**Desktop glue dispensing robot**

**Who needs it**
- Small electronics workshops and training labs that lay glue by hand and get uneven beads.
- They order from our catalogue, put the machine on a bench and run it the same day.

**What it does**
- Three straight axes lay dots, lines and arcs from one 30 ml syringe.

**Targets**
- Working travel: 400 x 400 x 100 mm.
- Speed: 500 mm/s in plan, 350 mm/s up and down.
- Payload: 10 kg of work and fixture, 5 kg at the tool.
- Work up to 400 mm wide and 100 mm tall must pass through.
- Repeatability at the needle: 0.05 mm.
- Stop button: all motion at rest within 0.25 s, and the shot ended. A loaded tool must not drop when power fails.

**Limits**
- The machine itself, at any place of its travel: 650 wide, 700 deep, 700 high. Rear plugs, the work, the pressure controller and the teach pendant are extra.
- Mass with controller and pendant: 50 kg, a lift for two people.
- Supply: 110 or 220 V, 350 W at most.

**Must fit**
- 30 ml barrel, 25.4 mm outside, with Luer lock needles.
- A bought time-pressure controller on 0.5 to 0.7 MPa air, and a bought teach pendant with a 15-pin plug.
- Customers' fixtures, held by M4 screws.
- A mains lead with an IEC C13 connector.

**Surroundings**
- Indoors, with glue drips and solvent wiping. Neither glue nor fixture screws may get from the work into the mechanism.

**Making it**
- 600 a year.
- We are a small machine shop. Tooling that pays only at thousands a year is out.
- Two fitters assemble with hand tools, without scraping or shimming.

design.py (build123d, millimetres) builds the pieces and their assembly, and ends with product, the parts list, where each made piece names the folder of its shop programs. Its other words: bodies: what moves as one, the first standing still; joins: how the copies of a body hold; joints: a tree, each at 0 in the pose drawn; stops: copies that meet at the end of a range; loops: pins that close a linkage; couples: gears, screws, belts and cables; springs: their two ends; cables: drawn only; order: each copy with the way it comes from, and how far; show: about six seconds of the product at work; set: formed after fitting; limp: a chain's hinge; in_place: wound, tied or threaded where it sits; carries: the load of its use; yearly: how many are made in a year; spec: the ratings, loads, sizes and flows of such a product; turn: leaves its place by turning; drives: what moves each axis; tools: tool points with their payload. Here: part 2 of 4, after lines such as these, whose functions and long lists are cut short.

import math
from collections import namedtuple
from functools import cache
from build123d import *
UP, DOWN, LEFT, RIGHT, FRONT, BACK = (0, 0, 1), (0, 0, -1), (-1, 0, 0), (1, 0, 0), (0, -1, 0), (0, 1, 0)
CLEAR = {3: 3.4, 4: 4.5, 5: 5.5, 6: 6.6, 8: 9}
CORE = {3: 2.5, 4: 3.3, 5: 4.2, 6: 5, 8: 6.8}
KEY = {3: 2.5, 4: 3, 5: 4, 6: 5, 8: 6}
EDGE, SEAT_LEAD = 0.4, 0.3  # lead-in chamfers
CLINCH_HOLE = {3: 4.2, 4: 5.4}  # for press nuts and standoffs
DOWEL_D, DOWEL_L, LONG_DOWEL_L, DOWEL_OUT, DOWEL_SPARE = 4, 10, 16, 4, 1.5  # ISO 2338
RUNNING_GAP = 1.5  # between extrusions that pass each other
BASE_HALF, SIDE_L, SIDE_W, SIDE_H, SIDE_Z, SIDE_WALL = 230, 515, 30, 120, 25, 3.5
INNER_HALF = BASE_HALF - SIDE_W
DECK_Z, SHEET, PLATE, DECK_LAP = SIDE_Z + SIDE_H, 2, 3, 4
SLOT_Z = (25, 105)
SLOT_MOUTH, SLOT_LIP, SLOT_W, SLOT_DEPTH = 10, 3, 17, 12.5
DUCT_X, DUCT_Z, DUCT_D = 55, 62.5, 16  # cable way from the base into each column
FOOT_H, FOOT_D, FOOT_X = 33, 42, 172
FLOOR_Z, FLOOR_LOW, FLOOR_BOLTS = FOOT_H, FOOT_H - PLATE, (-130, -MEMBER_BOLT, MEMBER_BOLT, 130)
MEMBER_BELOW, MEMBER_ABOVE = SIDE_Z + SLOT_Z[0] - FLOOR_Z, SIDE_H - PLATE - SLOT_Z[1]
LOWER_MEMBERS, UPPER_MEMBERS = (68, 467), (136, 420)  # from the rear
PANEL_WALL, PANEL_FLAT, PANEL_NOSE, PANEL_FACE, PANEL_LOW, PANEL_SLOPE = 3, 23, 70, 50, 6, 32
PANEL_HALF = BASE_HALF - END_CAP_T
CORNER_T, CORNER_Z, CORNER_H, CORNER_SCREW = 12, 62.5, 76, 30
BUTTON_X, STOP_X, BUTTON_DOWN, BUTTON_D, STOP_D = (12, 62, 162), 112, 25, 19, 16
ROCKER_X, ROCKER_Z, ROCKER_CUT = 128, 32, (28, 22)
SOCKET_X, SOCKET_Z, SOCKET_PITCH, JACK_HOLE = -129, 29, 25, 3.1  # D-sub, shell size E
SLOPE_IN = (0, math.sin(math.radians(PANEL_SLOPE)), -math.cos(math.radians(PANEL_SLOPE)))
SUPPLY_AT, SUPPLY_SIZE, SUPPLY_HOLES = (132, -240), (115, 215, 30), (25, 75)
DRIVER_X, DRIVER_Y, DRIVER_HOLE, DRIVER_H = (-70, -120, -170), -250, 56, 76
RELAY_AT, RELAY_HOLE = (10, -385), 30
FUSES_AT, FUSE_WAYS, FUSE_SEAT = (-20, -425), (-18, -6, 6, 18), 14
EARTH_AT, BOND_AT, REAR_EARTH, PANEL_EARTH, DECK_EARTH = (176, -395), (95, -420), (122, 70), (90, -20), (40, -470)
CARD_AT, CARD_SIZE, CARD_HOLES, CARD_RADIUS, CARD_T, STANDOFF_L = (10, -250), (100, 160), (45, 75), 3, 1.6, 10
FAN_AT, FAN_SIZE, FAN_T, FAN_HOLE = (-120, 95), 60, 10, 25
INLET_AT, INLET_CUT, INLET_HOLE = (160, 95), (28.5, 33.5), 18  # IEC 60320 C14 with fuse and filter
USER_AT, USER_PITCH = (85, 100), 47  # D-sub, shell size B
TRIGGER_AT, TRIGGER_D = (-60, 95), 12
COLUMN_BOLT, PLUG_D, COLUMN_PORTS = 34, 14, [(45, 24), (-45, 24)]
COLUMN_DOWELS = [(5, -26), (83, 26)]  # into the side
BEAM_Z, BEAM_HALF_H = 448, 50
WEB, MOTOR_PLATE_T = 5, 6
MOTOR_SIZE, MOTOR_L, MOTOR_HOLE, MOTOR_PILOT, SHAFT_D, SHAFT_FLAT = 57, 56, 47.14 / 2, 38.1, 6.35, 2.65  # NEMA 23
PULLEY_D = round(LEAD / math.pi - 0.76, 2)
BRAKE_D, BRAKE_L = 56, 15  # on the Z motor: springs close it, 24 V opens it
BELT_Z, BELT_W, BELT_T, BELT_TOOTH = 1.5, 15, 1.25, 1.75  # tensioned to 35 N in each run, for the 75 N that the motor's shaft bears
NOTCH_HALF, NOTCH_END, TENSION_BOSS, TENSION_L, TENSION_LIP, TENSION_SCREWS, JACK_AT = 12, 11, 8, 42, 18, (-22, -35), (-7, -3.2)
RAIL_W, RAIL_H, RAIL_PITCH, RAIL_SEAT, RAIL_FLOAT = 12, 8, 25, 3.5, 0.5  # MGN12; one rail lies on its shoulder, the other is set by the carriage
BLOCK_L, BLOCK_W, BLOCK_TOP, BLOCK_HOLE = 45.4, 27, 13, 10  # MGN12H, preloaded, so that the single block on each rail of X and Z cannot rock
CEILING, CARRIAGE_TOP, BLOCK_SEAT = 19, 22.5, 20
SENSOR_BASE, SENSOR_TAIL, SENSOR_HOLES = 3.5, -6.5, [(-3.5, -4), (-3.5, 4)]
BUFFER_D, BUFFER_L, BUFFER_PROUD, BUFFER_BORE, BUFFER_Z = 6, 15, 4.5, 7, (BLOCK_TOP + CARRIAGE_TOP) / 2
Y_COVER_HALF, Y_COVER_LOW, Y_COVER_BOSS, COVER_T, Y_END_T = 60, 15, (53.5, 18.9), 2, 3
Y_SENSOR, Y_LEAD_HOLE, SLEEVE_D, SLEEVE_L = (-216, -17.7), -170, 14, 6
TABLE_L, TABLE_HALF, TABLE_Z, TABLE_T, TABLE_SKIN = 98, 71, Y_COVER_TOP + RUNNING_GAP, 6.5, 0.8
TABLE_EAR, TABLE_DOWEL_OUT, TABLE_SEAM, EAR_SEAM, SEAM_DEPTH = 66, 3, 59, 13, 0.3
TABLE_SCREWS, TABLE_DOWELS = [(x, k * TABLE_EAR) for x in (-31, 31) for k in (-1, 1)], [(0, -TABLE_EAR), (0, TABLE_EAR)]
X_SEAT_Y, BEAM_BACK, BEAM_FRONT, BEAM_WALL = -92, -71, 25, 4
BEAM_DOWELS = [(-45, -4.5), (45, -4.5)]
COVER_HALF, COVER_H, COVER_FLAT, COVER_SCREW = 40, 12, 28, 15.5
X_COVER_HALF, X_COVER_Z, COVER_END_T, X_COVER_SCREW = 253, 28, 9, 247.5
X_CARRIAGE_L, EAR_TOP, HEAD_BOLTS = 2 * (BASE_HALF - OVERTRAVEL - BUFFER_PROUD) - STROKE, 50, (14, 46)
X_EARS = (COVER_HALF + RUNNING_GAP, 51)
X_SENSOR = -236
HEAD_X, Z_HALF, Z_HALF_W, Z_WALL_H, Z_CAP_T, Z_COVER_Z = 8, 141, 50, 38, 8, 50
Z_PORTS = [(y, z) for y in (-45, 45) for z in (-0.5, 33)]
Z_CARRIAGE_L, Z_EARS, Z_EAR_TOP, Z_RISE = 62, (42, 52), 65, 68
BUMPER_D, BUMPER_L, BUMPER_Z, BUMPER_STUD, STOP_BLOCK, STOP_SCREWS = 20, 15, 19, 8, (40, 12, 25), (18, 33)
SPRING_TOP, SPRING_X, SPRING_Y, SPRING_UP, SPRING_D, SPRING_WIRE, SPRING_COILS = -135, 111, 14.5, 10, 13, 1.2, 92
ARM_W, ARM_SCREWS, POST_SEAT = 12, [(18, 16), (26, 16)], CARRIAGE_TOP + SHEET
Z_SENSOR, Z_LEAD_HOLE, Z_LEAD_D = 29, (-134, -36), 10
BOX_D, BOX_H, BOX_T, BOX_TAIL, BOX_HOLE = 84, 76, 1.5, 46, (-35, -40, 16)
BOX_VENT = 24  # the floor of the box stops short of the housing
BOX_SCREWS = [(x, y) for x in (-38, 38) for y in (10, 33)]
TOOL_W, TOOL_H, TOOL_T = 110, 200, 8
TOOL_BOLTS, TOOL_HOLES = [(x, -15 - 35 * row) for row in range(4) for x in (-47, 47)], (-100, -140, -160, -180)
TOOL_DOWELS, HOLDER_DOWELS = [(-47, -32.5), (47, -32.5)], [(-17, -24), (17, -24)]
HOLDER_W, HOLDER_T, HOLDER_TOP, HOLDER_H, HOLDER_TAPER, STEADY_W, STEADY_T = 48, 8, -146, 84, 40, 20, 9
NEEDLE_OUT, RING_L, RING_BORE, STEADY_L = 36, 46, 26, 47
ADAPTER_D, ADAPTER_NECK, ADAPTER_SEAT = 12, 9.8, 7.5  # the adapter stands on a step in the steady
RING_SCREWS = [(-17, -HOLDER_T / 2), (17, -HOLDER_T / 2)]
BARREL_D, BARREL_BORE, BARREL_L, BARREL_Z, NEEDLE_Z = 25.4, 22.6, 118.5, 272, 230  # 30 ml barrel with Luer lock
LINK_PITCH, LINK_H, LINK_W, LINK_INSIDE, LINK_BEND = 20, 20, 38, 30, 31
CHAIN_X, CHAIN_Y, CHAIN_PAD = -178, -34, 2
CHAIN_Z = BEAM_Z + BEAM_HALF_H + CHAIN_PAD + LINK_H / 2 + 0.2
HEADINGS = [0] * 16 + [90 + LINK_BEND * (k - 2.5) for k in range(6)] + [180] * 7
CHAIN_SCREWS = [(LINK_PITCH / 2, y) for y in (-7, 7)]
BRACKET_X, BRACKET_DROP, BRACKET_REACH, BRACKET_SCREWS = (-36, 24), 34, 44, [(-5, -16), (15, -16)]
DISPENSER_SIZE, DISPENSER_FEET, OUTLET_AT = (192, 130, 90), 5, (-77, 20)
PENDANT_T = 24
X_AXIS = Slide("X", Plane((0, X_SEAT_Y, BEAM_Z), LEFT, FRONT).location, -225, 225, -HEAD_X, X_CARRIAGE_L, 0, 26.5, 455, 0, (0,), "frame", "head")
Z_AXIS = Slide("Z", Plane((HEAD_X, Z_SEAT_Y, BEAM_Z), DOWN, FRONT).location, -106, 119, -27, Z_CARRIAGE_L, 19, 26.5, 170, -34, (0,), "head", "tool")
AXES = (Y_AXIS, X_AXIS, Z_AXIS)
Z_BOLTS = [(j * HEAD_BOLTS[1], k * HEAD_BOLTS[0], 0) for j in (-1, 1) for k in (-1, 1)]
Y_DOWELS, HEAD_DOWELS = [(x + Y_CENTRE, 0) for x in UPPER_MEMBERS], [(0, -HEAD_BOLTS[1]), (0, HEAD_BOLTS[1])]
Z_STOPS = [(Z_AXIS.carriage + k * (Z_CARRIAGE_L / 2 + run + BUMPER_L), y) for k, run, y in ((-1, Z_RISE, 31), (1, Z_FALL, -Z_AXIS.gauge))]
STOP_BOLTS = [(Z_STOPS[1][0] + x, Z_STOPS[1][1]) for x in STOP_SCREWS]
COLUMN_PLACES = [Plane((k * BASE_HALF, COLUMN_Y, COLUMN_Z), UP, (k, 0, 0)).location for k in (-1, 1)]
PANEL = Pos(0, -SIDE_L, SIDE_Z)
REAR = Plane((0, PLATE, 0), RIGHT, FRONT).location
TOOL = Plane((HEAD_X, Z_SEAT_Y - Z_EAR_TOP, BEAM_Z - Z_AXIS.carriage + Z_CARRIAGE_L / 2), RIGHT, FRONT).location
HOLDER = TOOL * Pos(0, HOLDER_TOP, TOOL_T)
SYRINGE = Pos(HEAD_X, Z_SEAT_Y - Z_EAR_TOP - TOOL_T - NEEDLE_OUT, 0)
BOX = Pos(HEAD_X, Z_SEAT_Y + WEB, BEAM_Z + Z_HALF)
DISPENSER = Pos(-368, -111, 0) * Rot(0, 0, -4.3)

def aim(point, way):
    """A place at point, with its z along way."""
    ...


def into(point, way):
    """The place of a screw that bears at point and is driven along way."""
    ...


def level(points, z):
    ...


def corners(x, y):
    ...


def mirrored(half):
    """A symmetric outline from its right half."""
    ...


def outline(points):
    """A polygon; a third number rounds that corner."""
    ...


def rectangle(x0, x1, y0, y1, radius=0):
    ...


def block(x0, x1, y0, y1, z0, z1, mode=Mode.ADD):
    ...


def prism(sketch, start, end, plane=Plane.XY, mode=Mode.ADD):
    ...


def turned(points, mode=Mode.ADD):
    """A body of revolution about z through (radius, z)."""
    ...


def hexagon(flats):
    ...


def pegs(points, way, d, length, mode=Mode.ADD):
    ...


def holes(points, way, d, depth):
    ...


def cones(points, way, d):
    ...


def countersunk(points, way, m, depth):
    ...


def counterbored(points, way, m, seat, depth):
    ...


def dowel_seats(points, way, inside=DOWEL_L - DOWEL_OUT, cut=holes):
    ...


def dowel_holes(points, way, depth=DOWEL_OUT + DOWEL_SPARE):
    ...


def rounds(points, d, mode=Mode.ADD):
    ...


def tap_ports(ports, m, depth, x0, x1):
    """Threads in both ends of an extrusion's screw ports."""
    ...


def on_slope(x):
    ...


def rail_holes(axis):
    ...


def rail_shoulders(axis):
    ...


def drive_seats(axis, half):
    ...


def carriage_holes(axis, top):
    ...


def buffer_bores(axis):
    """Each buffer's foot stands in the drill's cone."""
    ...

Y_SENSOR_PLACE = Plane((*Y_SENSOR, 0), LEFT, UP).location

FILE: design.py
def cover_outline(wall=0):
    """The crowned section of the X and Z covers, or with wall the room inside it."""
    edge, crown = COVER_HALF - wall, COVER_H - wall
    return outline(mirrored([(edge, 0), (edge, crown - 4.5 + wall / 4, 3 - wall), (COVER_FLAT + 3, crown, 8 - wall)]))


def cover_section():
    with BuildSketch() as section:
        add(cover_outline())
        add(cover_outline(COVER_T), mode=Mode.SUBTRACT)
        with Locations((-COVER_FLAT + 1, COVER_H), (COVER_FLAT - 1, COVER_H)):
            Polygon((0, -0.2), (1.6, 0.2), (-1.6, 0.2), align=None, mode=Mode.SUBTRACT)
    return section.sketch


def cover(half, screw, m):
    with BuildPart() as part:
        prism(cover_section(), -half, half, Plane.YZ)
        holes(level(corners(screw, COVER_SCREW), COVER_H), DOWN, CLEAR[m], COVER_T)
    return part.part


def nose(low):
    """What fills a cover's end: it bears under the crown, and clears the flanks."""
    edge, crown = COVER_HALF - COVER_T - 0.3, COVER_H - COVER_T
    return [(edge, low), (edge, crown - 4.4, 1), (COVER_FLAT + 2, crown, 4)]


def make_x_cover():
    return cover(X_COVER_HALF, X_COVER_SCREW, 4)


def make_cover_end():
    low = BEAM_FRONT - X_COVER_Z
    with BuildPart() as end:
        prism(outline(mirrored(nose(low))), -COVER_END_T / 2, COVER_END_T / 2)
        holes([(k * COVER_SCREW, low, 0) for k in (-1, 1)], BACK, CLEAR[4], COVER_H + 3)
    return end.part


def x_carriage_section():
    """The ears pass between the cover's edges and the beam's flanges"""
    gap = RUNNING_GAP
    (ear, out), lip, under, over = X_EARS, BEAM_HALF_H - BEAM_WALL + 1 - gap, BEAM_FRONT + gap, X_COVER_Z - gap
    return outline(mirrored([(13, CEILING), (13, BLOCK_TOP), (40, BLOCK_TOP), (40, 17.9), (42.6, 20.5), (lip, 20.5, 0.5), (lip, under, 0.5), (out, under, 0.5), (out, EAR_TOP),
                             (ear, EAR_TOP), (ear, over, 0.5), (32, over), (29, CARRIAGE_TOP)]))


def make_x_carriage():
    with BuildPart() as carriage:
        prism(x_carriage_section(), -X_CARRIAGE_L / 2, X_CARRIAGE_L / 2, Plane.YZ)
        carriage_holes(X_AXIS, EAR_TOP)
        holes(level(corners(*HEAD_BOLTS), EAR_TOP), DOWN, 5, 15)
        buffer_bores(X_AXIS)
        dowel_seats(level(HEAD_DOWELS, EAR_TOP), DOWN)
    return carriage.part


# ---------------------------------------------------------------- Z axis and tool

def z_housing_section():
    with BuildSketch() as section:
        add(outline(mirrored([(Z_HALF_W, -WEB, 1), (Z_HALF_W, Z_WALL_H, 2), (41, Z_WALL_H, 2), (41, 29, 2), (45, 27, 1), (45, 5, 1), (41, 3, 1), (41, 0, 0.5)])))
        rail_shoulders(Z_AXIS)
        for z, wide in ((7, 2), (15, 2), (23, 7)):
            with Locations((-Z_HALF_W, z), (Z_HALF_W, z)):
                Rectangle(2.4, wide, mode=Mode.SUBTRACT)
        rounds(Z_PORTS, CORE[4], Mode.SUBTRACT)
    return section.sketch


def make_z_housing():
    with BuildPart() as housing:
        prism(z_housing_section(), -Z_HALF, Z_HALF, Plane.YZ)
        tap_ports(Z_PORTS, 4, 12, -Z_HALF, Z_HALF)
        drive_seats(Z_AXIS, Z_HALF)
        holes([(Z_AXIS.motor, 0, 0)], DOWN, 2 * NOTCH_HALF, WEB)
        countersunk(Z_BOLTS, DOWN, 5, WEB)
        dowel_holes([(y, x, 0) for x, y in HEAD_DOWELS], DOWN, WEB)
        holes([(SPRING_TOP, SPRING_Y, 0)], DOWN, 4, WEB)
        holes(level(STOP_BOLTS, 0), DOWN, 5, WEB)
        holes([(*Z_LEAD_HOLE, -WEB)], UP, Z_LEAD_D, 2 * WEB)
    return housing.part


def make_z_cover():
    return cover(Z_HALF + Z_CAP_T, Z_HALF + Z_CAP_T / 2, 3)


def z_cap(back, outer):
    """Closes the housing and carries the cover; its screws are sunk in the face z = outer."""
    (edge, low), *crown = [(x, Z_COVER_Z + y, *r) for x, y, *r in nose(Z_WALL_H - Z_COVER_Z)]
    prism(outline(mirrored([(Z_HALF_W, back, 1), (Z_HALF_W, Z_WALL_H, 2), (edge, low, 3.2), *crown])), 0, Z_CAP_T)
    countersunk(level(Z_PORTS, outer), DOWN if outer else UP, 4, Z_CAP_T)
    holes([(k * COVER_SCREW, Z_COVER_Z + COVER_H - COVER_T, Z_CAP_T / 2) for k in (-1, 1)], FRONT, 3, 10)


def make_z_top_cap():
    with BuildPart() as cap:
        z_cap(-BOX_TAIL, 0)
        countersunk([(x, -WEB - y, 0) for x, y in BOX_SCREWS], UP, 3, Z_CAP_T)
        holes([(y, Z_SENSOR + x, 0) for x, y in SENSOR_HOLES], UP, 3, Z_CAP_T)
        holes([(Z_STOPS[0][1], BUMPER_Z, 0)], UP, 6, Z_CAP_T)
    return cap.part


def make_z_bottom_cap():
    with BuildPart() as cap:
        z_cap(-WEB, Z_CAP_T)
    return cap.part


def z_carriage_section():
    ear, out = Z_EARS
    return outline(mirrored([(13, CEILING), (13, BLOCK_TOP), (40, BLOCK_TOP), (40, CARRIAGE_TOP, 0.5), (31, CARRIAGE_TOP, 1), (31, 40, 1), (out, 40, 1), (out, Z_EAR_TOP),
                             (ear, Z_EAR_TOP), (ear, 47.5, 1), (22, 47.5, 1), (22, CARRIAGE_TOP, 1)]))


def make_z_carriage():
    with BuildPart() as carriage:
        prism(z_carriage_section(), -Z_CARRIAGE_L / 2, Z_CARRIAGE_L / 2, Plane.YZ)
        carriage_holes(Z_AXIS, Z_EAR_TOP)
        holes([(-Z_CARRIAGE_L / 2 - y, x, Z_EAR_TOP) for x, y in TOOL_BOLTS[:4]], DOWN, 5, 14)
        dowel_seats([(-Z_CARRIAGE_L / 2 - y, x, Z_EAR_TOP) for x, y in TOOL_DOWELS], DOWN)
        holes(level(ARM_SCREWS, CARRIAGE_TOP), DOWN, 3, CARRIAGE_TOP - BLOCK_TOP)
    return carriage.part


def make_stop_block():
    """Carries the lower bumper, which takes the loaded slide at full speed, 0.4 J"""
    long, wide, high = STOP_BLOCK
    with BuildPart() as stop:
        block(0, long, -wide / 2, wide / 2, 0, high)
        holes([(0, 0, BUMPER_Z)], RIGHT, 6, BUMPER_STUD + 4)
        holes([(x, 0, high) for x in STOP_SCREWS], DOWN, CLEAR[5], high)
    return stop.part


def make_spring_arm():
    """Hangs from the Z carriage, so that the spring is long enough to pull at the top of the stroke; it stays clear of the bottom cap while the lower bumper gives"""
    with BuildPart() as arm:
        prism(rectangle(ARM_SCREWS[0][0] - ARM_W / 2, SPRING_X + ARM_W / 2, SPRING_Y - ARM_W / 2, SPRING_Y + ARM_W / 2, 2), 0, SHEET)
        holes(level(ARM_SCREWS, 0), UP, CLEAR[3], SHEET)
        holes([(SPRING_X, SPRING_Y, 0)], UP, CLEAR[4], SHEET)
    return arm.part


def make_balance_spring():
    """Pulls 5 to 21 N with its initial tension, and takes the weight of slide and syringe (11 N) off the motor; its hooks see 810 MPa at most. Without power the brake holds the slide."""
    r = (SPRING_D - SPRING_WIRE) / 2
    with BuildPart() as spring:
        pegs([(0, 0, 2 * r - SPRING_WIRE)], UP, SPRING_D, SPRING_L - 4 * r + 2 * SPRING_WIRE)
        holes([(0, 0, 2 * r + SPRING_WIRE)], UP, SPRING_D - 2 * SPRING_WIRE, SPRING_L - 4 * r - 2 * SPRING_WIRE)
        with Locations((0, 0, r), (0, 0, SPRING_L - r)):
            Torus(r, SPRING_WIRE / 2, rotation=(90, 0, 0))
        pegs([(0, 0, 0)], UP, SPRING_D + 1, SPRING_L, Mode.INTERSECT)
    return spring.part


SPRING_NECK = 4
SPRING_HOOK = (SPRING_NECK + SPRING_WIRE) / 2  # each hook lies in the neck of its post
SPRING_L = Z_AXIS.carriage + SPRING_X - SPRING_TOP + 2 * SPRING_HOOK


def make_motor_box():
    """A tray that is open toward the housing; y = 0 is that edge, z = 0 its top."""
    t, r, half = BOX_T, BOX_T, Z_HALF_W
    leg = [(0, 0), (BOX_D, 0, r + t), (BOX_D, -10), (BOX_D - t, -10), (BOX_D - t, -t, r), (0, -t)]
    inset = r + t
    with BuildPart() as box:
        block(inset - half, half - inset, BOX_D - t, BOX_D, inset - BOX_H, -inset)
        prism(outline(leg), inset - half, half - inset, Plane.YZ)
        prism(outline([(max(y, BOX_VENT), -BOX_H - z, *c) for y, z, *c in leg]), inset - half, half - inset, Plane.YZ)
        for k in (-1, 1):
            prism(outline([(k * (half + z), y, *c) for y, z, *c in leg]), inset - BOX_H, -inset)
        holes(level(BOX_SCREWS, 0), DOWN, CLINCH_HOLE[3], t)
        holes([(x, BOX_D, z) for x, z in BRACKET_SCREWS], FRONT, CLINCH_HOLE[3], t)
        holes([(BOX_HOLE[0], BOX_D, BOX_HOLE[1])], FRONT, BOX_HOLE[2], t)
    return box.part


def chain_pins(headings):
    pins = [(CHAIN_X, CHAIN_Z)]
    for heading in map(math.radians, headings):
        pins.append((pins[-1][0] + LINK_PITCH * math.cos(heading), pins[-1][1] + LINK_PITCH * math.sin(heading)))
    return pins


PINS = chain_pins(HEADINGS)
BRACKET_Z = PINS[-1][1] + LINK_H / 2 + 0.2 - BOX.position.Z
BRACKET_HOLES = [(PINS[-1][0] - x - HEAD_X, CHAIN_Y + y - BOX.position.Y - BOX_D) for x, y in CHAIN_SCREWS]


def make_chain_bracket():
    t, r, top = SHEET, SHEET, BRACKET_Z + SHEET
    with BuildPart() as bracket:
        prism(outline([(0, top - BRACKET_DROP), (t, top - BRACKET_DROP), (t, BRACKET_Z, r), (BRACKET_REACH, BRACKET_Z), (BRACKET_REACH, top), (0, top, r + t)]), *BRACKET_X, Plane.YZ)
        holes([(x, 0, z) for x, z in BRACKET_SCREWS], BACK, CLEAR[3], t)
        holes(level(BRACKET_HOLES, top), DOWN, CLEAR[3], t)
    return bracket.part


def make_tool_plate():
    with BuildPart() as plate:
        prism(rectangle(-TOOL_W / 2, TOOL_W / 2, -TOOL_H, 0, 4), 0, TOOL_T)
        counterbored(level(TOOL_BOLTS, TOOL_T), DOWN, 5, 5, TOOL_T)
        holes([(0, y, TOOL_T) for y in TOOL_HOLES], DOWN, 4, TOOL_T)
        dowel_holes(level(TOOL_DOWELS, 0), UP)
        dowel_holes([(x, HOLDER_TOP + y, TOOL_T) for x, y in HOLDER_DOWELS], DOWN, TOOL_T)
    return plate.part


HOLDER_BOLTS = [(0, -14 - 20 * k) for k in range(3)]
STEADY_SCREWS = [(-5, HOLDER_T / 2), (5, HOLDER_T / 2)]


def make_holder_back():
    with BuildPart() as back:
        prism(outline(mirrored([(HOLDER_W / 2, 0), (HOLDER_W / 2, HOLDER_TAPER - HOLDER_H), (STEADY_W / 2, -HOLDER_H)])), 0, HOLDER_T)
        counterbored(level(HOLDER_BOLTS, HOLDER_T), DOWN, 4, 4, HOLDER_T)
        countersunk(level(RING_SCREWS, 0), UP, 3, HOLDER_T)
        dowel_seats(level(HOLDER_DOWELS, 0), UP, DOWEL_OUT)
        holes([(x, -HOLDER_H, z) for x, z in STEADY_SCREWS], BACK, 3, 10)
    return back.part


def make_holder_ring():
    """y = 0 lies on the holder's back, z = 0 is the top."""
    half, centre = HOLDER_W / 2, HOLDER_T - NEEDLE_OUT
    with BuildPart() as ring:
        prism(outline(mirrored([(half, 0), (half, 4 - RING_L), (half - 4, -RING_L)])), -HOLDER_T, 0)
        holes([(0, centre, 0)], DOWN, RING_BORE, HOLDER_T)
        cones([(0, centre, 0)], DOWN, RING_BORE + 2 * EDGE)
        holes([(x, 0, z) for x, z in RING_SCREWS], FRONT, 3, 11)
        holes([(0, -RING_L, -HOLDER_T / 2)], BACK, 4, RING_L + centre)
    return ring.part


def make_holder_steady():
    """y = 0 lies in the tool plate's face, z = 0 is the top."""
    half = STEADY_W / 2
    with BuildPart() as steady:
        prism(outline(mirrored([(half, 0), (half, 2 - STEADY_L), (half - 2, -STEADY_L)])), -STEADY_T, 0)
        holes([(0, -NEEDLE_OUT, 0)], DOWN, ADAPTER_NECK + 0.4, STEADY_T)
        holes([(0, -NEEDLE_OUT, 0)], DOWN, ADAPTER_D, ADAPTER_SEAT)
        cones([(0, -NEEDLE_OUT, 0)], DOWN, ADAPTER_D + 2 * EDGE)
        countersunk([(x, -y, -STEADY_T) for x, y in STEADY_SCREWS], UP, 3, STEADY_T)
        holes([(0, -STEADY_L, -STEADY_T / 2)], BACK, 4, STEADY_L - NEEDLE_OUT)
    return steady.part


def make_motion_card():
    with BuildPart() as card:
        with BuildSketch():
            RectangleRounded(*CARD_SIZE, CARD_RADIUS)
            rounds(corners(*CARD_HOLES), 3.2, Mode.SUBTRACT)
        extrude(amount=CARD_T)
    return card.part


# ---------------------------------------------------------------- bought: fasteners

@cache
def make_screw(standard, m, length):
    r = m / 2
    head = {"ISO4762": [(r, 0), ({3: 5.5, 4: 7, 5: 8.5, 6: 10, 8: 13}[m] / 2, 0), ({3: 5.5, 4: 7, 5: 8.5, 6: 10, 8: 13}[m] / 2, m, m / 10), (0, m)],
            "ISO7380": [(r, 0), (0.95 * m, 0), (0.95 * m, 0.1 * m), (0.75 * m, 0.38 * m), (0.42 * m, 0.55 * m), (0, 0.55 * m)],
            "ISO10642": [(r, -0.62 * m), (1.12 * m, 0), (0, 0)],
            "ISO4026": [(r, 0), (0, 0)]}[standard]
    key, top = KEY[m] * {"ISO4762": 1, "ISO4026": 0.62}.get(standard, 0.8), head[-1][1]
    with BuildPart() as screw:
        turned([(0, -length), (0.38 * m, -length), (r, 0.12 * m - length), *head])
        prism(hexagon(key), top - 0.4 * m, top, mode=Mode.SUBTRACT)
    return screw.part


def make_nut(m, flats, high):
    with BuildPart() as nut:
        prism(hexagon(flats), 0, high)
        holes([(0, 0, 0)], UP, m, high)
    return nut.part


def make_ring(bore, d, high, start=0):
    with BuildPart() as ring:
        pegs([(0, 0, start)], UP, d, high)
        if bore:
            holes([(0, 0, start)], UP, bore, high)
    return ring.part


def make_clinch_nut(m, d, high):
    shank = CLINCH_HOLE[m] / 2
    with BuildPart() as nut:
        turned([(m / 2, -0.9), (shank, -0.9), (shank, 0), (d / 2, 0), (d / 2, high), (m / 2, high)])
    return nut.part


def make_dowel(length):
    r = DOWEL_D / 2
    with BuildPart() as dowel:
        turned([(0, 0), (r - EDGE, 0), (r, EDGE), (r, length - EDGE), (r - EDGE, length), (0, length)])
    return dowel.part


def make_buffer():
    """z = 0 is the carriage's end; its foot grips the bore, and its shank has room to swell."""
    r, grip, foot = BUFFER_D / 2, BUFFER_BORE / 2 + 0.15, BUFFER_PROUD - BUFFER_L
    with BuildPart() as buffer:
        turned([(0, foot), (r, foot), (grip, foot + 0.6), (grip, foot + 2.5), (r, foot + 3), (r, BUFFER_PROUD, 0.5), (0, BUFFER_PROUD)])
    return buffer.part


def make_slot_nut():
    """z = 0 is the side's outer face."""
    with BuildPart() as nut:
        block(-11, 11, -8, 8, -SLOT_LIP, 0.7 - SLOT_DEPTH)
        block(-11, 11, 0.2 - SLOT_MOUTH / 2, SLOT_MOUTH / 2 - 0.2, -0.5, -SLOT_LIP)
        holes([(0, 0, 0)], DOWN, 8, SLOT_DEPTH)
    return nut.part


def make_hole_plug():
    with BuildPart() as plug:
        turned([(0, 0.9), (6, 0.9), (7.6, 0.3), (7.6, 0), (PLUG_D / 2 + 0.15, 0), (PLUG_D / 2 + 0.15, -4), (6, -4.5), (6, -0.3), (0, -0.3)])
    return plug.part


def make_bush(d, length):
    """Lines a hole that leads pass through; its lip lies on z = 0"""
    r = d / 2 + 0.15
    with BuildPart() as bush:
        turned([(r - 1.3, 1.2), (r + 1.5, 1.2, 0.5), (r + 1.5, 0), (r, 0), (r, 0.6 - length), (r - 0.6, -length), (r - 1.3, -length)])
    return bush.part


def make_foot():
    with BuildPart() as foot:
        turned([(3.3, FOOT_H), (FOOT_D / 2, FOOT_H), (FOOT_D / 2 - 2, 0, 4), (8, 0), (8, FOOT_H - 12), (3.3, FOOT_H - 12)])
    return foot.part


def make_post(m, flats, high, tail):
    """A hexagon standoff with a stud below and a tapped hole above."""
    with BuildPart() as post:
        prism(hexagon(flats), 0, high)
        pegs([(0, 0, 0)], DOWN, m, tail)
        holes([(0, 0, high)], DOWN, m, min(2 * m, high - 1))
    return post.part


def make_bumper_stud():
    with BuildPart() as stud:
        turned([(0, -BUMPER_STUD), (3, -BUMPER_STUD), (3, 0), (BUMPER_D / 2, 0), (BUMPER_D / 2, 2), (0, 2)])
    return stud.part


def make_spring_post():
    z = SPRING_UP
    with BuildPart() as post:
        prism(hexagon(7), 0, 3)
        turned([(0, -6), (2, -6), (2, 0), (3.5, 0), (3.5, z - 1), (SPRING_NECK / 2, z - 1), (SPRING_NECK / 2, z + 1), (3.5, z + 1), (3.5, z + 3), (0, z + 3)])
    return post.part


# ---------------------------------------------------------------- bought: drive parts

def make_motor():
    half = MOTOR_SIZE / 2
    with BuildPart() as motor:
        prism(rectangle(-half, half, -half, half, 3.5), -MOTOR_L, 0)
        for x, y in corners(half + 4, half + 4):
            prism(rectangle(x - 14, x + 14, y - 14, y + 14, 4.5), -MOTOR_L, -5, mode=Mode.SUBTRACT)
        turned([(0, 0), (MOTOR_PILOT / 2 - 0.02, 0), (MOTOR_PILOT / 2 - 0.02, 1.3), (MOTOR_PILOT / 2 - 0.32, 1.6), (0, 1.6)])
        holes(level(corners(MOTOR_HOLE, MOTOR_HOLE), 0), DOWN, 5, 5)
        holes([(0, 0, 1.6)], DOWN, SHAFT_D + 0.05, MOTOR_L - 2)
        holes([(0, 0, -10.9)], DOWN, 32.6, 34.2)
    return motor.part


def make_rotor():
    r = SHAFT_D / 2 - 0.005
    with BuildPart() as rotor:
        turned([(0, -52), (r, -52), (r, -45), (16, -45), (16, -11), (r, -11), (r, 23.5), (r - 0.5, 24), (0, 24)])
        block(SHAFT_FLAT, 4, -3, 3, 4, 24, Mode.SUBTRACT)
    return rotor.part

def make_brake_motor():
    """The same motor, with a thin power-off brake on its rear end."""
    with BuildPart() as motor:
        add(make_motor())
        pegs([(0, 0, -MOTOR_L)], DOWN, BRAKE_D, BRAKE_L)
        holes([(0, 0, 0)], DOWN, SHAFT_D + 0.05, MOTOR_L + 6)
        holes([(0, 0, -MOTOR_L - 2.9)], DOWN, BRAKE_D - 10, 2.2)
    return motor.part


def make_brake_rotor():
    """Its shaft runs on to the brake's disc."""
    with BuildPart() as rotor:
        add(make_rotor())
        pegs([(0, 0, -50)], DOWN, SHAFT_D - 0.01, MOTOR_L - 45)
        pegs([(0, 0, -MOTOR_L - 3)], DOWN, BRAKE_D - 11, 2)
    return rotor.part


def make_belt(axis):
    span = axis.idler - axis.motor
    with BuildPart() as belt:
        with BuildSketch(Plane.XY.offset(BELT_Z)):
            SlotCenterToCenter(span, PULLEY_D + 2 * BELT_T)
            SlotCenterToCenter(span, PULLEY_D, mode=Mode.SUBTRACT)
        extrude(amount=BELT_W)
    return belt.part


def rail_section(play=0):
    side = RAIL_W / 2 + play
    return outline(mirrored([(side, 0), (side, 4.3 + play), (side - 1, 5 + play), (side - 1, 6 - play), (side, 6.7 - play), (side, RAIL_H + play)]))


def make_rail(axis):
    with BuildPart() as rail:
        prism(rail_section(), -axis.rail / 2, axis.rail / 2, Plane.YZ)
        counterbored([(x, 0, RAIL_H) for x in rail_holes(axis)], DOWN, 3, RAIL_H - RAIL_SEAT, RAIL_H)
    return rail.part


def make_guide_block():
    with BuildPart() as guide:
        block(-16.2, 16.2, -BLOCK_W / 2, BLOCK_W / 2, 3, BLOCK_TOP)
        block(-BLOCK_L / 2, BLOCK_L / 2, 0.3 - BLOCK_W / 2, BLOCK_W / 2 - 0.3, 3, BLOCK_TOP - 0.4)
        prism(rail_section(0.03), -BLOCK_L, BLOCK_L, Plane.YZ, Mode.SUBTRACT)
        holes(level(corners(BLOCK_HOLE, BLOCK_HOLE), BLOCK_TOP), DOWN, 3, 3.5)
    return guide.part


def make_home_sensor():
    with BuildPart() as sensor:
        block(SENSOR_TAIL, 6, -6.7, 6.7, 0, SENSOR_BASE)
        for k in (-1, 1):
            block(0, 6, k * 3, k * 6.7, SENSOR_BASE, 12)
        holes(level(SENSOR_HOLES, 0), UP, 3.2, SENSOR_BASE)
    return sensor.part


@cache
def make_chain_link(end=False):
    """Pins at x = 0, eyes one pitch on; it bends toward +z only. An end link is open on that side, and has two screw holes."""
    r, inner, outer = LINK_H / 2, LINK_INSIDE / 2, LINK_W / 2
    middle, lean = (inner + outer) / 2, r * math.tan(math.radians(LINK_BEND / 2 + 2))
    flank = outline([(0.2, -r), (LINK_PITCH - 0.2, -r), (LINK_PITCH - 0.1, 0), (LINK_PITCH - lean, r), (lean, r), (0.1, 0)])
    with BuildPart() as link:
        prism(flank, inner, outer, Plane.XZ)
        holes([(0, 0.1 - middle, 0)], FRONT, LINK_H - 0.2, outer)
        holes([(LINK_PITCH, -inner, 0)], FRONT, LINK_H - 0.2, middle + 0.1 - inner)
        pegs([(0, -inner, 0)], FRONT, LINK_H - 0.8, middle - 0.1 - inner)
        pegs([(LINK_PITCH, -middle - 0.1, 0)], FRONT, LINK_H - 0.8, outer - middle - 0.1)
        pegs([(0, -inner, 0)], FRONT, 6, outer - inner - 0.3)
        holes([(LINK_PITCH, -inner, 0)], FRONT, 6.4, outer)
        mirror(about=Plane.XZ)
        block(1.5, LINK_PITCH - 1.5, -inner, inner, -r, 2 - r)
        if end:
            block(5, LINK_PITCH - 5, -inner, inner, -r - 0.2, -r)
            holes(level(CHAIN_SCREWS, -r - 0.2), UP, CLEAR[3], 2.2)
        else:
            block(lean + 0.6, LINK_PITCH - lean - 0.6, -inner, inner, r - 2, r)
    return link.part


# ---------------------------------------------------------------- bought: electrics

def tabs(points, z0, z1):
    """Flat 6.3 mm terminals."""
    for x, y in points:
        block(x - 0.4, x + 0.4, y - 3.15, y + 3.15, z0, z1)


SUPPLY_POLES = dict(zip(("-V 2", "-V 1", "+V 2", "+V 1", "L", "N", "earth"), [(-38 + 11 * k, 7 - SUPPLY_SIZE[1] / 2, 17) for k in range(7)]))
RELAY_POLES = {"coil 1": (-8, 10), "coil 2": (8, 10), "out": (-16, -8), "in": (16, -8)}
ROCKER_POLES, INLET_POLES = corners(7, 5.5), [(-7, 5), (7, 5), (0, -8)]


def make_power_supply():
    x, y, high = SUPPLY_SIZE[0] / 2, SUPPLY_SIZE[1] / 2, SUPPLY_SIZE[2]
    with BuildPart() as supply:
        block(-x, x, -y, y, 0, high)
        block(2 - x, x - 2, -y, 16 - y, 15, high, Mode.SUBTRACT)
        pegs([(px, py, 15) for px, py, _ in SUPPLY_POLES.values()], UP, 7, 2)
        with Locations((0, 20, high)), GridLocations(8, 36, 11, 4):
            Box(3, 28, 2, mode=Mode.SUBTRACT)
        holes(level(corners(*SUPPLY_HOLES), 0), UP, 4, 6)
    return supply.part


def make_driver():
    """Stands on its edge, with the plugs for motor, supply and signals on top"""
    with BuildPart() as driver:
        block(-17, 17, -DRIVER_HOLE - 3, DRIVER_HOLE + 3, 0, 4)
        block(-17, 17, -50, 50, 0, DRIVER_H)
        with Locations((-17, 0, 42)), GridLocations(0, 9, 1, 10):
            Box(16, 5, 68, mode=Mode.SUBTRACT)
        block(0, 12, 10, 44, DRIVER_H, DRIVER_H + 9)
        block(1, 11, -42, -16, DRIVER_H, DRIVER_H + 9)
        for k in (-1, 1):
            prism(Pos(0, k * (DRIVER_HOLE + 2)) * rectangle(-2.25, 2.25, -4.25, 4.25, 2.2), 0, 4, mode=Mode.SUBTRACT)
    return driver.part


def make_relay():
    with BuildPart() as relay:
        prism(rectangle(-RELAY_HOLE - 5, RELAY_HOLE + 5, -8, 8, 3), 0, 4)
        prism(rectangle(-25, 25, -17, 17, 1.5), 0, 36)
        tabs(RELAY_POLES.values(), 36, 46)
        holes([(k * RELAY_HOLE, 0, 0) for k in (-1, 1)], UP, CLEAR[4], 4)
    return relay.part


def make_fuse_block():
    """Four separate ways, each with a terminal before and behind its fuse"""
    with BuildPart() as holder:
        prism(rectangle(-RELAY_HOLE - 5, RELAY_HOLE + 5, -8, 8, 3), 0, 4)
        prism(rectangle(-25, 25, -15, 15, 1.5), 0, FUSE_SEAT)
        tabs([(x, y) for x in FUSE_WAYS for y in (-11, 11)], FUSE_SEAT, FUSE_SEAT + 8)
        for x in FUSE_WAYS:
            block(x - 0.38, x + 0.38, -5.4, 5.4, FUSE_SEAT - 7.5, FUSE_SEAT, Mode.SUBTRACT)
        holes([(k * RELAY_HOLE, 0, 0) for k in (-1, 1)], UP, CLEAR[4], 4)
    return holder.part


def make_fuse():
    """Mini blade fuse, ISO 8820-3"""
    with BuildPart() as fuse:
        block(-1.9, 1.9, -5.45, 5.45, 0, 8.8)
        for k in (-1, 1):
            block(-0.4, 0.4, k * 2.6, k * 5.4, -7.5, 0)
    return fuse.part


MOTOR_PLUG, SIGNAL_PLUG, PLUG_FOOT = (8, 14), (4.6, 8), 4  # across, and the length of each half


def make_lead_socket(size):
    """The half of a wire-to-wire plug on the harness, on a self-adhesive foot; a chamfered corner keys it"""
    wide, long = size
    with BuildPart() as socket:
        block(-wide / 2, wide / 2, -wide / 2 - PLUG_FOOT, wide / 2, -long, 0)
        prism(plug_nose(wide), -long / 2, 0, mode=Mode.SUBTRACT)
        plug_catch(wide, long)
    return socket.part


def plug_nose(wide):
    h = wide / 2 - 0.5
    return outline([(-h, -h), (h, -h), (h, h / 2), (h / 2, h), (-h, h)])


def plug_catch(wide, long, mode=Mode.ADD):
    """The barb on the socket, and its window in the plug's latch."""
    prism(outline([(wide / 2, -long / 8), (wide / 2, -long / 3), (wide / 2 + 0.7, -long / 3)]), -wide / 8, wide / 8, Plane.YZ, mode)


def make_lead_plug(size):
    """The half on the motor, brake or sensor, with its latch"""
    wide, long = size
    with BuildPart() as plug:
        block(-wide / 2, wide / 2, -wide / 2, wide / 2, 0, long)
        prism(plug_nose(wide), -long / 2, 0)
        block(-wide / 5, wide / 5, wide / 2, wide / 2 + 1, -long / 2, long / 2)
        plug_catch(wide, long, Mode.SUBTRACT)
    return plug.part


def make_fan():
    half = FAN_SIZE / 2
    with BuildPart() as fan:
        prism(rectangle(-half, half, -half, half, 4), 0, FAN_T)
        holes([(0, 0, 0)], UP, FAN_SIZE - 3, FAN_T)
        pegs([(0, 0, 0)], UP, 26, FAN_T - 1)
        with PolarLocations(20, 4):
            Box(18, 2.5, 1.5, align=(Align.CENTER, Align.CENTER, Align.MIN))
        with Locations((0, 0, 5.5)), PolarLocations(19.5, 7):
            Box(16, 11, 0.8, rotation=(28, 0, 0))
        holes(level(corners(FAN_HOLE, FAN_HOLE), 0), UP, CLEAR[4], FAN_T)
    return fan.part


def make_inlet():
    """z = 0 is the panel's outer face, the body lies toward +z"""
    x, y = INLET_CUT[0] / 2 - 0.25, INLET_CUT[1] / 2 - 0.25
    with BuildPart() as inlet:
        prism(rectangle(-INLET_HOLE - 5, INLET_HOLE + 5, -y - 2, y + 2, 5), -4, 0)
        prism(rectangle(-x, x, -y, y, 1.5), 0, 48)
        prism(outline(mirrored([(12.2, -3), (12.2, 8), (7, 13.3)])), -4, 13, mode=Mode.SUBTRACT)
        for px, py in ((-7, 3), (7, 3), (0, 7)):
            block(px - 1, px + 1, py - 2, py + 2, 0, 13)
        block(-12, 12, -14, -6, -4, -3, Mode.SUBTRACT)
        tabs(INLET_POLES, 48, 58)
        holes([(k * INLET_HOLE, 0, -4) for k in (-1, 1)], UP, CLEAR[3], 4)
    return inlet.part


def d_shell(pitch, grow=0):
    return outline(mirrored([(pitch / 2 - 5.2 + grow, -3.9 - grow, 2), (pitch / 2 - 4 + grow, 3.9 + grow, 2)]))


D_NOSE, D_SHELL = 6.1, 5.9  # IEC 60807-3; wall and jack post keep the two flanges 6.5 apart


def make_d_socket(pitch):
    """z = 0 is the panel's inner face, the nose points to +z."""
    with BuildPart() as socket:
        prism(rectangle(-pitch / 2 - 3, pitch / 2 + 3, -6.3, 6.3, 1), -4, 0)
        prism(d_shell(pitch), -9, D_NOSE)
        holes([(k * pitch / 2, 0, 0) for k in (-1, 1)], DOWN, 3, 4)
    return socket.part


JACK_POST_H, THUMB_THREAD, PLUG_L = 3.5, 2.3, 37


def make_pendant_plug():
    """z = 0 is the panel's inner face."""
    face = PANEL_WALL + JACK_POST_H
    with BuildPart() as plug:
        prism(d_shell(SOCKET_PITCH, 0.5), face - D_SHELL, face)
        prism(rectangle(-17, 17, -7.5, 7.5, 3), face, face + 12)
        prism(outline(mirrored([(10, face + 12), (9.5, face + 20, 3), (5.5, face + 25)])), -6.8, 6.8, Plane.XZ)
        pegs([(0, 0, face + 22)], UP, 10, PLUG_L - face - 22)
        for z, d, length in ((-THUMB_THREAD, 3, THUMB_THREAD), (12, 4.5, 8), (20, 6.6, 9)):
            pegs([(k * SOCKET_PITCH / 2, 0, face + z) for k in (-1, 1)], UP, d, length)
        prism(d_shell(SOCKET_PITCH, 0.05), 0, face, mode=Mode.SUBTRACT)
    return plug.part


LUG_T = 0.8


def make_earth_lug():
    with BuildPart() as lug:
        pegs([(0, 0, 0)], UP, 8, LUG_T)
        block(0, 12, -2, 2, 0, LUG_T)
        pegs([(9, 0, 2)], RIGHT, 3.8, 7)
        holes([(0, 0, 0)], UP, 4.3, LUG_T)
    return lug.part


def make_ferrite():
    with BuildPart() as ferrite:
        turned([(0, -24), (5, -24), (6, -18), (15, -17, 4), (15, 17, 4), (6, 18), (5, 24), (0, 24)])
    return ferrite.part


def make_trigger_socket():
    """z = 0 is the panel's outer face, the body lies toward +z"""
    with BuildPart() as socket:
        turned([(4.5, -8), (6, -8), (6, -2), (7.5, -2), (7.5, 0), (TRIGGER_D / 2, 0), (TRIGGER_D / 2, 9), (4, 9), (4, 13), (0, 13), (0, -2), (4.5, -2)])
    return socket.part


def make_button():
    with BuildPart() as button:
        turned([(0, 1.6), (7.2, 1.6), (7.2, 1), (7.8, 1), (7.8, 1.8), (9.5, 1.8), (11, 0.5), (11, 0), (BUTTON_D / 2, 0), (BUTTON_D / 2, -18), (8, -18), (8, -26), (0, -26)])
        tabs([(-4, 0), (4, 0)], -32, -26)
    return button.part


def make_stop_body():
    with BuildPart() as body:
        turned([(0, 11), (11.5, 11, 1), (11.5, 0), (STOP_D / 2, 0), (STOP_D / 2, -16), (7, -16), (7, -28), (0, -28)])
        tabs([(-4, 0), (4, 0)], -34, -28)
    return body.part


def make_stop_head():
    with BuildPart() as head:
        turned([(0, 11), (11, 11), (15.5, 14), (15.5, 21, 2), (8, 23, 20), (0, 23.3)])
    return head.part


def make_rocker_body():
    x, y = ROCKER_CUT[0] / 2 - 0.1, ROCKER_CUT[1] / 2 - 0.1
    with BuildPart() as body:
        prism(rectangle(-16, 16, -12.7, 12.7, 1.5), 0, 2.5)
        prism(rectangle(-x, x, -y, y, 2.2), -20, 0)
        for k in (-1, 1):
            prism(outline([(k * x, -PANEL_WALL), (k * (x + 0.6), -PANEL_WALL), (k * x, -PANEL_WALL - 6)]), -5, 5, Plane.XZ)
            block(k * (x - 1), k * (x - 2), -y, y, -16, 0, Mode.SUBTRACT)
        block(-11, 11, -8.5, 8.5, 0.5, 2.5, Mode.SUBTRACT)
        tabs(ROCKER_POLES, -30, -20)
    return body.part


def make_rocker_key():
    with BuildPart() as key:
        prism(outline([(-10.8, 0.5), (10.8, 0.5), (10.8, 3.2), (0, 4, 20), (-10, 7.5, 0.8)]), -8.3, 8.3, Plane.XZ)
    return key.part


# ---------------------------------------------------------------- bought: syringe, dispenser, pendant

BARREL_TOP = BARREL_Z + BARREL_L
LUER_THREAD, LUER_PROUD, LUER_DEPTH, LUER_IN, LUER_GRIP, NUT_L, LOWER_LUER = 7.8, 2.1, 9, 7, 0.01, 4.5, -19.6  # Luer lock, ISO 80369-7


def luer_male(tip):
    """From the tip up the 6 per cent taper, and down the threaded collar."""
    return [(2, tip), (2 + 0.03 * LUER_DEPTH, tip + LUER_DEPTH), (LUER_THREAD / 2, tip + LUER_DEPTH), (LUER_THREAD / 2, tip + LUER_PROUD)]


def luer_female(tip):
    """Up the thread, and down the socket to the other's tip."""
    mouth = tip + LUER_IN
    return [(LUER_THREAD / 2, mouth - NUT_L), (LUER_THREAD / 2, mouth), (2 + 0.03 * LUER_IN - LUER_GRIP, mouth), (2 - LUER_GRIP, tip)]


def make_barrel():
    r, bore = BARREL_D / 2, BARREL_BORE / 2
    with BuildPart() as barrel:
        turned([(1.1, 0), *luer_male(0), (4.8, LUER_PROUD), (4.8, 13), (r, 19.5, 2), (r, BARREL_L), (bore, BARREL_L), (bore, 20.5), (1.1, 12.5)])
        prism(rectangle(-22, 22, -14, 14, 11), BARREL_L - 2, BARREL_L)
        holes([(0, 0, BARREL_L)], DOWN, BARREL_BORE, 3)
    return barrel.part


def make_piston():
    r = BARREL_BORE / 2
    with BuildPart() as piston:
        turned([(0, -6), (r, 0), (r, 10), (r - 1, 10), (r - 1, 1), (0, -4.5)])
    return piston.part


def make_air_cap():
    """z = 0 is the barrel's mouth; a quarter turn brings the hooks under its flange."""
    with BuildPart() as cap:
        prism(outline(mirrored([(23, 0), (23, -2), (18, -2), (18, -4.5), (26.5, -4.5, 3), (26.5, 7, 3), (6, 10.5)])), -7, 7, Plane.XZ)
        turned([(0, -9), (11, -9), (11, -6.6), (9.7, -6.6), (9.7, -3.9), (11, -3.9), (11, 0), (14, 0), (14, 2.5), (5, 4), (4.5, 18), (3.5, 18), (3.5, 20), (5.5, 21), (5.5, 25), (3, 26), (3, 28), (0, 28)])
        holes([(0, 0, -9)], UP, 3, 37)
    return cap.part


def make_cap_seal():
    with BuildPart() as seal:
        Torus(10.5, 1)
    return seal.part


def make_adapter():
    """Luer lock, female above and male below; z = 0 is the barrel's tip. Its shoulder sets the needle's height."""
    r, neck, shoulder = ADAPTER_D / 2 - 0.02, ADAPTER_NECK / 2, STEADY.position.Z - ADAPTER_SEAT - BARREL_Z
    with BuildPart() as adapter:
        turned([(0.8, LOWER_LUER), *luer_male(LOWER_LUER), (neck, LOWER_LUER + LUER_PROUD, 0.4), (neck, shoulder), (r, shoulder, 0.2), (r, 1.6, 0.4), (LUER_THREAD / 2, 1.6), *luer_female(0)[1:], (0.8, -0.5)])
    return adapter.part


def make_needle_hub():
    with BuildPart() as hub:
        turned([(0.4, -30.5), (1.6, -30.5), (2.8, -25.5), (3.3, LOWER_LUER + LUER_IN - NUT_L), *luer_female(LOWER_LUER), (0.4, -25.5)])
        for turn in range(0, 360, 90):  # ribs for the fingers
            prism(outline([(1.2, -30), (2.8, -28), (3.1, -23), (1.2, -23)]) - rectangle(0, 2.2, -25.5, -22), -0.4, 0.4, Plane.XZ.rotated((0, 0, turn)))
    return hub.part


def make_dispenser_case():
    wide, deep, high = DISPENSER_SIZE
    x, low, top = wide / 2, DISPENSER_FEET, DISPENSER_FEET + high
    with BuildPart() as case:
        prism(rectangle(-x, x, low, top, 3), -deep, -3, Plane.XZ)
        pegs([(px, deep / 2 + py, 0) for px, py in corners(x - 14, deep / 2 - 20)], UP, 14, low)
        for k in (-1, 1):
            pegs([(k * x, y, z) for y, z in ((9, 66), (20, 14), (deep - 7, 54))], (k, 0, 0), 5.5, 1.2)
        pegs([(-60, deep, 25), (40, deep, 30)], BACK, 13, 12)  # air inlet and trigger socket
    return case.part


WINDOWS = [(-49.5, -26, 54, 69), (-49.5, -26, 22, 37), (53, 84, 37, 61)]


def make_dispenser_front():
    x, low, top = DISPENSER_SIZE[0] / 2, DISPENSER_FEET, DISPENSER_FEET + DISPENSER_SIZE[2]
    with BuildPart() as front:
        prism(rectangle(-x, x, low, top, 3), -3, 0, Plane.XZ)
    return front.part


def make_dispenser_gauges():
    with BuildPart() as bezel:
        prism(rectangle(-54.5, -20.5, 12.5, 75, 3), 0, 1, Plane.XZ)
        for window in WINDOWS[:2]:
            prism(rectangle(*window), 0, 1, Plane.XZ, Mode.SUBTRACT)
    return bezel.part


def make_dispenser_display(wide, high, proud=1.2):
    with BuildPart() as display:
        block(-wide / 2, wide / 2, -proud, 0, -high / 2, high / 2)
    return display.part


def make_dispenser_knob():
    with BuildPart() as knob:
        turned([(0, 0), (15, 0), (15, 3), (22.5, 3), (22.5, 21), (21.5, 22), (0, 22)])
        with Locations((0, 0, 11.5)), PolarLocations(22.5, 36):
            Box(0.8, 1.4, 15, mode=Mode.SUBTRACT)
    return knob.part


def make_dispenser_fitting():
    with BuildPart() as fitting:
        prism(hexagon(15), 0, 3.5)
        turned([(0, 0), (5, 0), (5, 9), (6.5, 9), (6.5, 19, 1), (4, 19), (4, 22), (0, 22)])
    return fitting.part


def pendant_outline(inset=0):
    return outline(mirrored([(37.5 - inset, inset, 3), (37.5 - inset, 130, 30), (47 - inset, 158, 30), (47 - inset, 229 - inset, 4), (22, 238 - inset, 60)]))


KEY_X, KEY_Y = (-21, -7, 7, 21), (100, 85.5, 71.5)
JOG_AT = (KEY_X[1], KEY_Y[1])
PENDANT_KEYS = ([(x, 114.5, wide, 11) for x, wide in ((-21, 12), (0, 18), (21, 12))]
                + [(x, y, 11, 11.5) for x, y in [JOG_AT] + [(KEY_X[3], y) for y in KEY_Y] + [(KEY_X[0], y) for y in KEY_Y[::2]]]
                + [(x, 58.5 - 11.5 * row, 12, 9.5) for x in KEY_X for row in range(4)])
JOG_KEY, ARROW_KEY = [(5, 7.5), (0, 18)], [(2.5, -5.5), (2.5, 0), (5, 0), (0, 6)]  # right halves


def make_pendant():
    """z = 0 is its face; the loop on top hangs it up."""
    with BuildPart() as case:
        prism(pendant_outline(), -PENDANT_T, 0)
        fillet(case.edges().group_by(Axis.Z)[0], 2.5)
        prism(rectangle(-36, 36, 149.5, 209.5, 2), -1, 0, mode=Mode.SUBTRACT)
        prism(rectangle(-31, 31, 9, 125, 4), -0.6, 0, mode=Mode.SUBTRACT)
        prism(pendant_outline(2.5) - pendant_outline(3.2), -0.4, 0, mode=Mode.SUBTRACT)  # the seam round the face plate
        prism(pendant_outline(-1) - pendant_outline(0.5), -10.4, -9.6, mode=Mode.SUBTRACT)  # and between the two shells
        for k in (-1, 1):
            with Locations((k * 37.5, 65, -PENDANT_T / 2)), GridLocations(0, 11, 1, 10):
                Box(1.6, 3, 14, mode=Mode.SUBTRACT)
        prism(outline(mirrored([(30, 228), (28, 253, 9), (10, 257, 30)])) - outline(mirrored([(24, 226), (22.5, 248, 5), (9, 251, 24)])), -PENDANT_T + 1, -PENDANT_T + 7)
    return case.part


def make_pendant_bezel():
    with BuildPart() as bezel:
        prism(rectangle(-36, 36, 149.5, 209.5, 2), -1, 0.2)
        prism(rectangle(-31, 31, 153, 205), -1, 0.2, mode=Mode.SUBTRACT)
    return bezel.part


def make_pendant_screen():
    with BuildPart() as screen:
        block(-31, 31, 153, 205, -1, -0.3)
    return screen.part


def make_pendant_keypad():
    with BuildPart() as keypad:
        prism(rectangle(-31, 31, 9, 125, 4), -0.6, -0.2)
        for x, y, wide, high in PENDANT_KEYS:
            prism(rectangle(x - wide / 2, x + wide / 2, y - high / 2, y + high / 2, 1.5), -0.2, 0.7)
        for turn in range(0, 360, 90):
            prism(Pos(*JOG_AT) * Rot(0, 0, turn) * outline(mirrored(JOG_KEY)), -0.2, 0.7)
        for y, turn in zip(KEY_Y[::2], (0, 180)):
            prism(Pos(KEY_X[2], y) * Rot(0, 0, turn) * outline(mirrored(ARROW_KEY)), -0.2, 0.7)
    return keypad.part


BOOT_ROOT, BOOT_R, BOOT_TURN = (-3, -8, -13), 19, 150


def make_pendant_boot():
    """The lead's plug and its bent sleeve, on which the pendant stands."""
    x, y, z = BOOT_ROOT
    with BuildPart() as boot:
        prism(outline([(x - 10, 0), (x + 10, 0), (x + 8, y, 2), (x - 8, y, 2)]), z - 7, z + 7)
        with BuildSketch(Plane(BOOT_ROOT, RIGHT, FRONT)):
            Circle(4)
        revolve(axis=Axis((x, y, z - BOOT_R), RIGHT), revolution_arc=BOOT_TURN)
    return boot.part


# ---------------------------------------------------------------- places

END = Plane.YZ.location
Y, X, Z = (axis.frame for axis in AXES)
SLED = {axis.name: axis.frame * Pos(axis.carriage, 0, 0) for axis in AXES}
MOTORS = [axis.frame * Pos(axis.motor, 0, 0) for axis in AXES]
IDLERS = [axis.frame * Pos(axis.idler, 0, 0) for axis in AXES]
CLAMPS = [SLED[axis.name] * Pos(axis.clamp, 0, 0) for axis in AXES]
SENSORS = [Y * Y_SENSOR_PLACE, X * Pos(X_SENSOR, 0, BEAM_FRONT), Z * Plane((-Z_HALF, 0, Z_SENSOR), UP, RIGHT).location]
BUMPERS = [Z * aim((x, y, BUMPER_Z), way) for (x, y), way in zip(Z_STOPS, (RIGHT, LEFT))]
END_CAPS = [PANEL * Plane((k * PANEL_HALF, 0, 0), (0, k, 0), (k, 0, 0)).location for k in (-1, 1)]
CORNERS = [PANEL * Plane((k * PANEL_HALF, -CORNER_T / 2, CORNER_Z), UP, (k, 0, 0)).location for k in (-1, 1)]
BUTTONS = [PANEL * Plane(on_slope(x), RIGHT, -Vector(SLOPE_IN)).location for x in BUTTON_X]
STOP = PANEL * Plane(on_slope(STOP_X), RIGHT, -Vector(SLOPE_IN)).location
ROCKER = PANEL * Plane((ROCKER_X, -PANEL_FACE, ROCKER_Z), RIGHT, FRONT).location
SOCKET = PANEL * Plane((SOCKET_X, PANEL_WALL - PANEL_FACE, SOCKET_Z), RIGHT, FRONT).location
USER = REAR * Plane((*USER_AT, PLATE), RIGHT, DOWN).location
INLET, TRIGGER = REAR * Pos(*INLET_AT), REAR * Pos(*TRIGGER_AT)
SUPPLY, RELAY, FUSES, CARD = Pos(*SUPPLY_AT, FLOOR_Z), Pos(*RELAY_AT, FLOOR_Z), Pos(*FUSES_AT, FLOOR_Z), Pos(*CARD_AT, FLOOR_LOW + STANDOFF_L)
DRIVERS = [Pos(x, DRIVER_Y, FLOOR_Z) for x in DRIVER_X]
Earth = namedtuple("Earth", "sheet place wall lugs")
EARTHS = [Earth("Floor", Pos(*EARTH_AT, FLOOR_LOW), PLATE, (90, 180)), Earth("Floor", Pos(*BOND_AT, FLOOR_LOW), PLATE, (90, 0, 180)), Earth("Rear panel", REAR * Pos(*REAR_EARTH), PLATE, (90,)),
          Earth("Front panel", PANEL * Pos(*PANEL_EARTH, PANEL_LOW), PANEL_WALL, (90,)), Earth("Deck", Plane((*DECK_EARTH, DECK_Z), RIGHT, DOWN).location, PLATE, (0,))]
LUGS = [e.place * Pos(0, 0, e.wall + LUG_T * (k + 1)) * Rot(0, 0, angle) for e in EARTHS for k, angle in enumerate(e.lugs)]
LOCKS = [e.place * Pos(0, 0, e.wall) for e in EARTHS]  # the toothed washer lies on the bare metal, under the terminals
Z_CAPS = [Z * Pos(x, 0, 0) * END for x in (-Z_HALF - Z_CAP_T, Z_HALF)]
BRACKET = BOX * Pos(0, BOX_D, 0)
RING, STEADY = HOLDER * Pos(0, 0, HOLDER_T) * Rot(-90, 0, 0), HOLDER * Pos(0, -HOLDER_H, 0) * Rot(-90, 0, 0)
BARREL, AIR_CAP = SYRINGE * Pos(0, 0, BARREL_Z), SYRINGE * Pos(0, 0, BARREL_TOP)
FERRITE = Pos(-153, -545, 15) * Rot(0, 0, -8) * Rot(90, 0, 0)
LINKS = [Pos(x, CHAIN_Y, z) * Rot(0, -heading, 0) for (x, z), heading in zip(PINS, HEADINGS)]
CHAIN_ENDS = [Pos(CHAIN_X - LINK_PITCH, CHAIN_Y, CHAIN_Z), Pos(PINS[-1][0], CHAIN_Y, PINS[-1][1]) * Rot(0, 180, 0)]
SPRING_POSTS = [Z * Pos(SPRING_TOP, SPRING_Y, POST_SEAT), SLED["Z"] * Pos(SPRING_X, SPRING_Y, POST_SEAT)]


def on_columns(points, way):
    return [place * into((x, k * y, z), (way[0], k * way[1], way[2])) for place, k in zip(COLUMN_PLACES, (1, -1)) for x, y, z in points]


def on_dispenser(x, z):
    return DISPENSER * aim((x, 0, z), FRONT)


def spot(place, *point):
    return (place * Pos(*point)).position


def on_run(name, back, away=UP):
    """A plug on the straight run of that lead, so far before its end; away points from its foot to its latch."""
    start, end = map(Vector, RUNS[name])
    way = (end - start).normalized()
    return Plane(end - way * back, Vector(away).cross(way), way).location


def doweled(place, points, way, out=DOWEL_OUT):
    """Dowels that stand out of a face along way."""
    return [place * aim(p, way) * Pos(0, 0, out - DOWEL_L) for p in points]


def screws(name, places):
    """Copies of the standard screw that the piece of that name is."""
    standard, size = SCREWS[name].split(" M")
    return [place * make_screw(standard, *map(int, size.split("x"))) for place in places]


def driven(place, points, way):
    return [place * into(p, way) for p in points]


HERE = Location()
# Every motor, sensor and the brake has a plug on the lower cross member behind the rear panel; those of Z have a second on the motor box's left wall,
# so that the chain's leads change alone
DUCT, BOX_WAY = SIDE_Z + DUCT_Z, spot(BOX, BOX_HOLE[0], BOX_D, BOX_HOLE[1])
MOTOR_RUN, SIGNAL_RUN = (SIDE_Z + SLOT_Z[0] + MEMBER_ABOVE + PLUG_FOOT + size[0] / 2 for size in (MOTOR_PLUG, SIGNAL_PLUG))
RUNS = {"Y motor": ((50, -125, MOTOR_RUN), (50, -36, MOTOR_RUN)),
        **{name: ((start, y, z), (end, y, z)) for name, start, end, y, z in (
            ("X motor", 85, 165, -66, MOTOR_RUN), ("Z motor", -90, -165, -55, MOTOR_RUN), ("Y home", -75, Y_SENSOR[1], -80, SIGNAL_RUN),
            ("X home", 100, 172, -80, SIGNAL_RUN), ("Z home", -100, -165, -68, SIGNAL_RUN), ("brake", -108, -165, -80, SIGNAL_RUN))},
        **{name: [spot(BOX, BOX_T + PLUG_FOOT + size[0] / 2 - Z_HALF_W, y, BOX_HOLE[1] + z) for y in (68, 30)]
           for name, size, z in (("head motor", MOTOR_PLUG, 0), ("head home", SIGNAL_PLUG, 9), ("head brake", SIGNAL_PLUG, -9))}}
MOTOR_PLUGS = {**{axis.name + " motor": on_run(axis.name + " motor", 33) for axis in AXES}, "head motor": on_run("head motor", 22, RIGHT)}
SIGNAL_PLUGS = {**{name: on_run(name, 30) for name in ("Y home", "X home", "Z home", "brake")}, **{name: on_run(name, 22, RIGHT) for name in ("head home", "head brake")}}
DOWELS = {"members": [p for k in (-1, 1) for p in doweled(HERE, [(k * INNER_HALF, -x, SIDE_Z + SLOT_Z[1]) for x in UPPER_MEMBERS], (k, 0, 0))],
          "columns": [p for place, k in zip(COLUMN_PLACES, (1, -1)) for p in doweled(place, [(x, k * y, 0) for x, y in COLUMN_DOWELS], DOWN)],
          "beam": [p for k in (1, -1) for p in doweled(X, [(k * BASE_HALF, *at) for at in BEAM_DOWELS], (k, 0, 0))],
          "table": doweled(SLED["Y"], level(TABLE_DOWELS, TABLE_Z), UP, TABLE_DOWEL_OUT),
          "head": doweled(SLED["X"], level(HEAD_DOWELS, EAR_TOP), UP),
          "tool": doweled(TOOL, level(TOOL_DOWELS, 0), UP),
          "holder": doweled(HOLDER, level(HOLDER_DOWELS, 0), DOWN, DOWEL_L - DOWEL_OUT)}
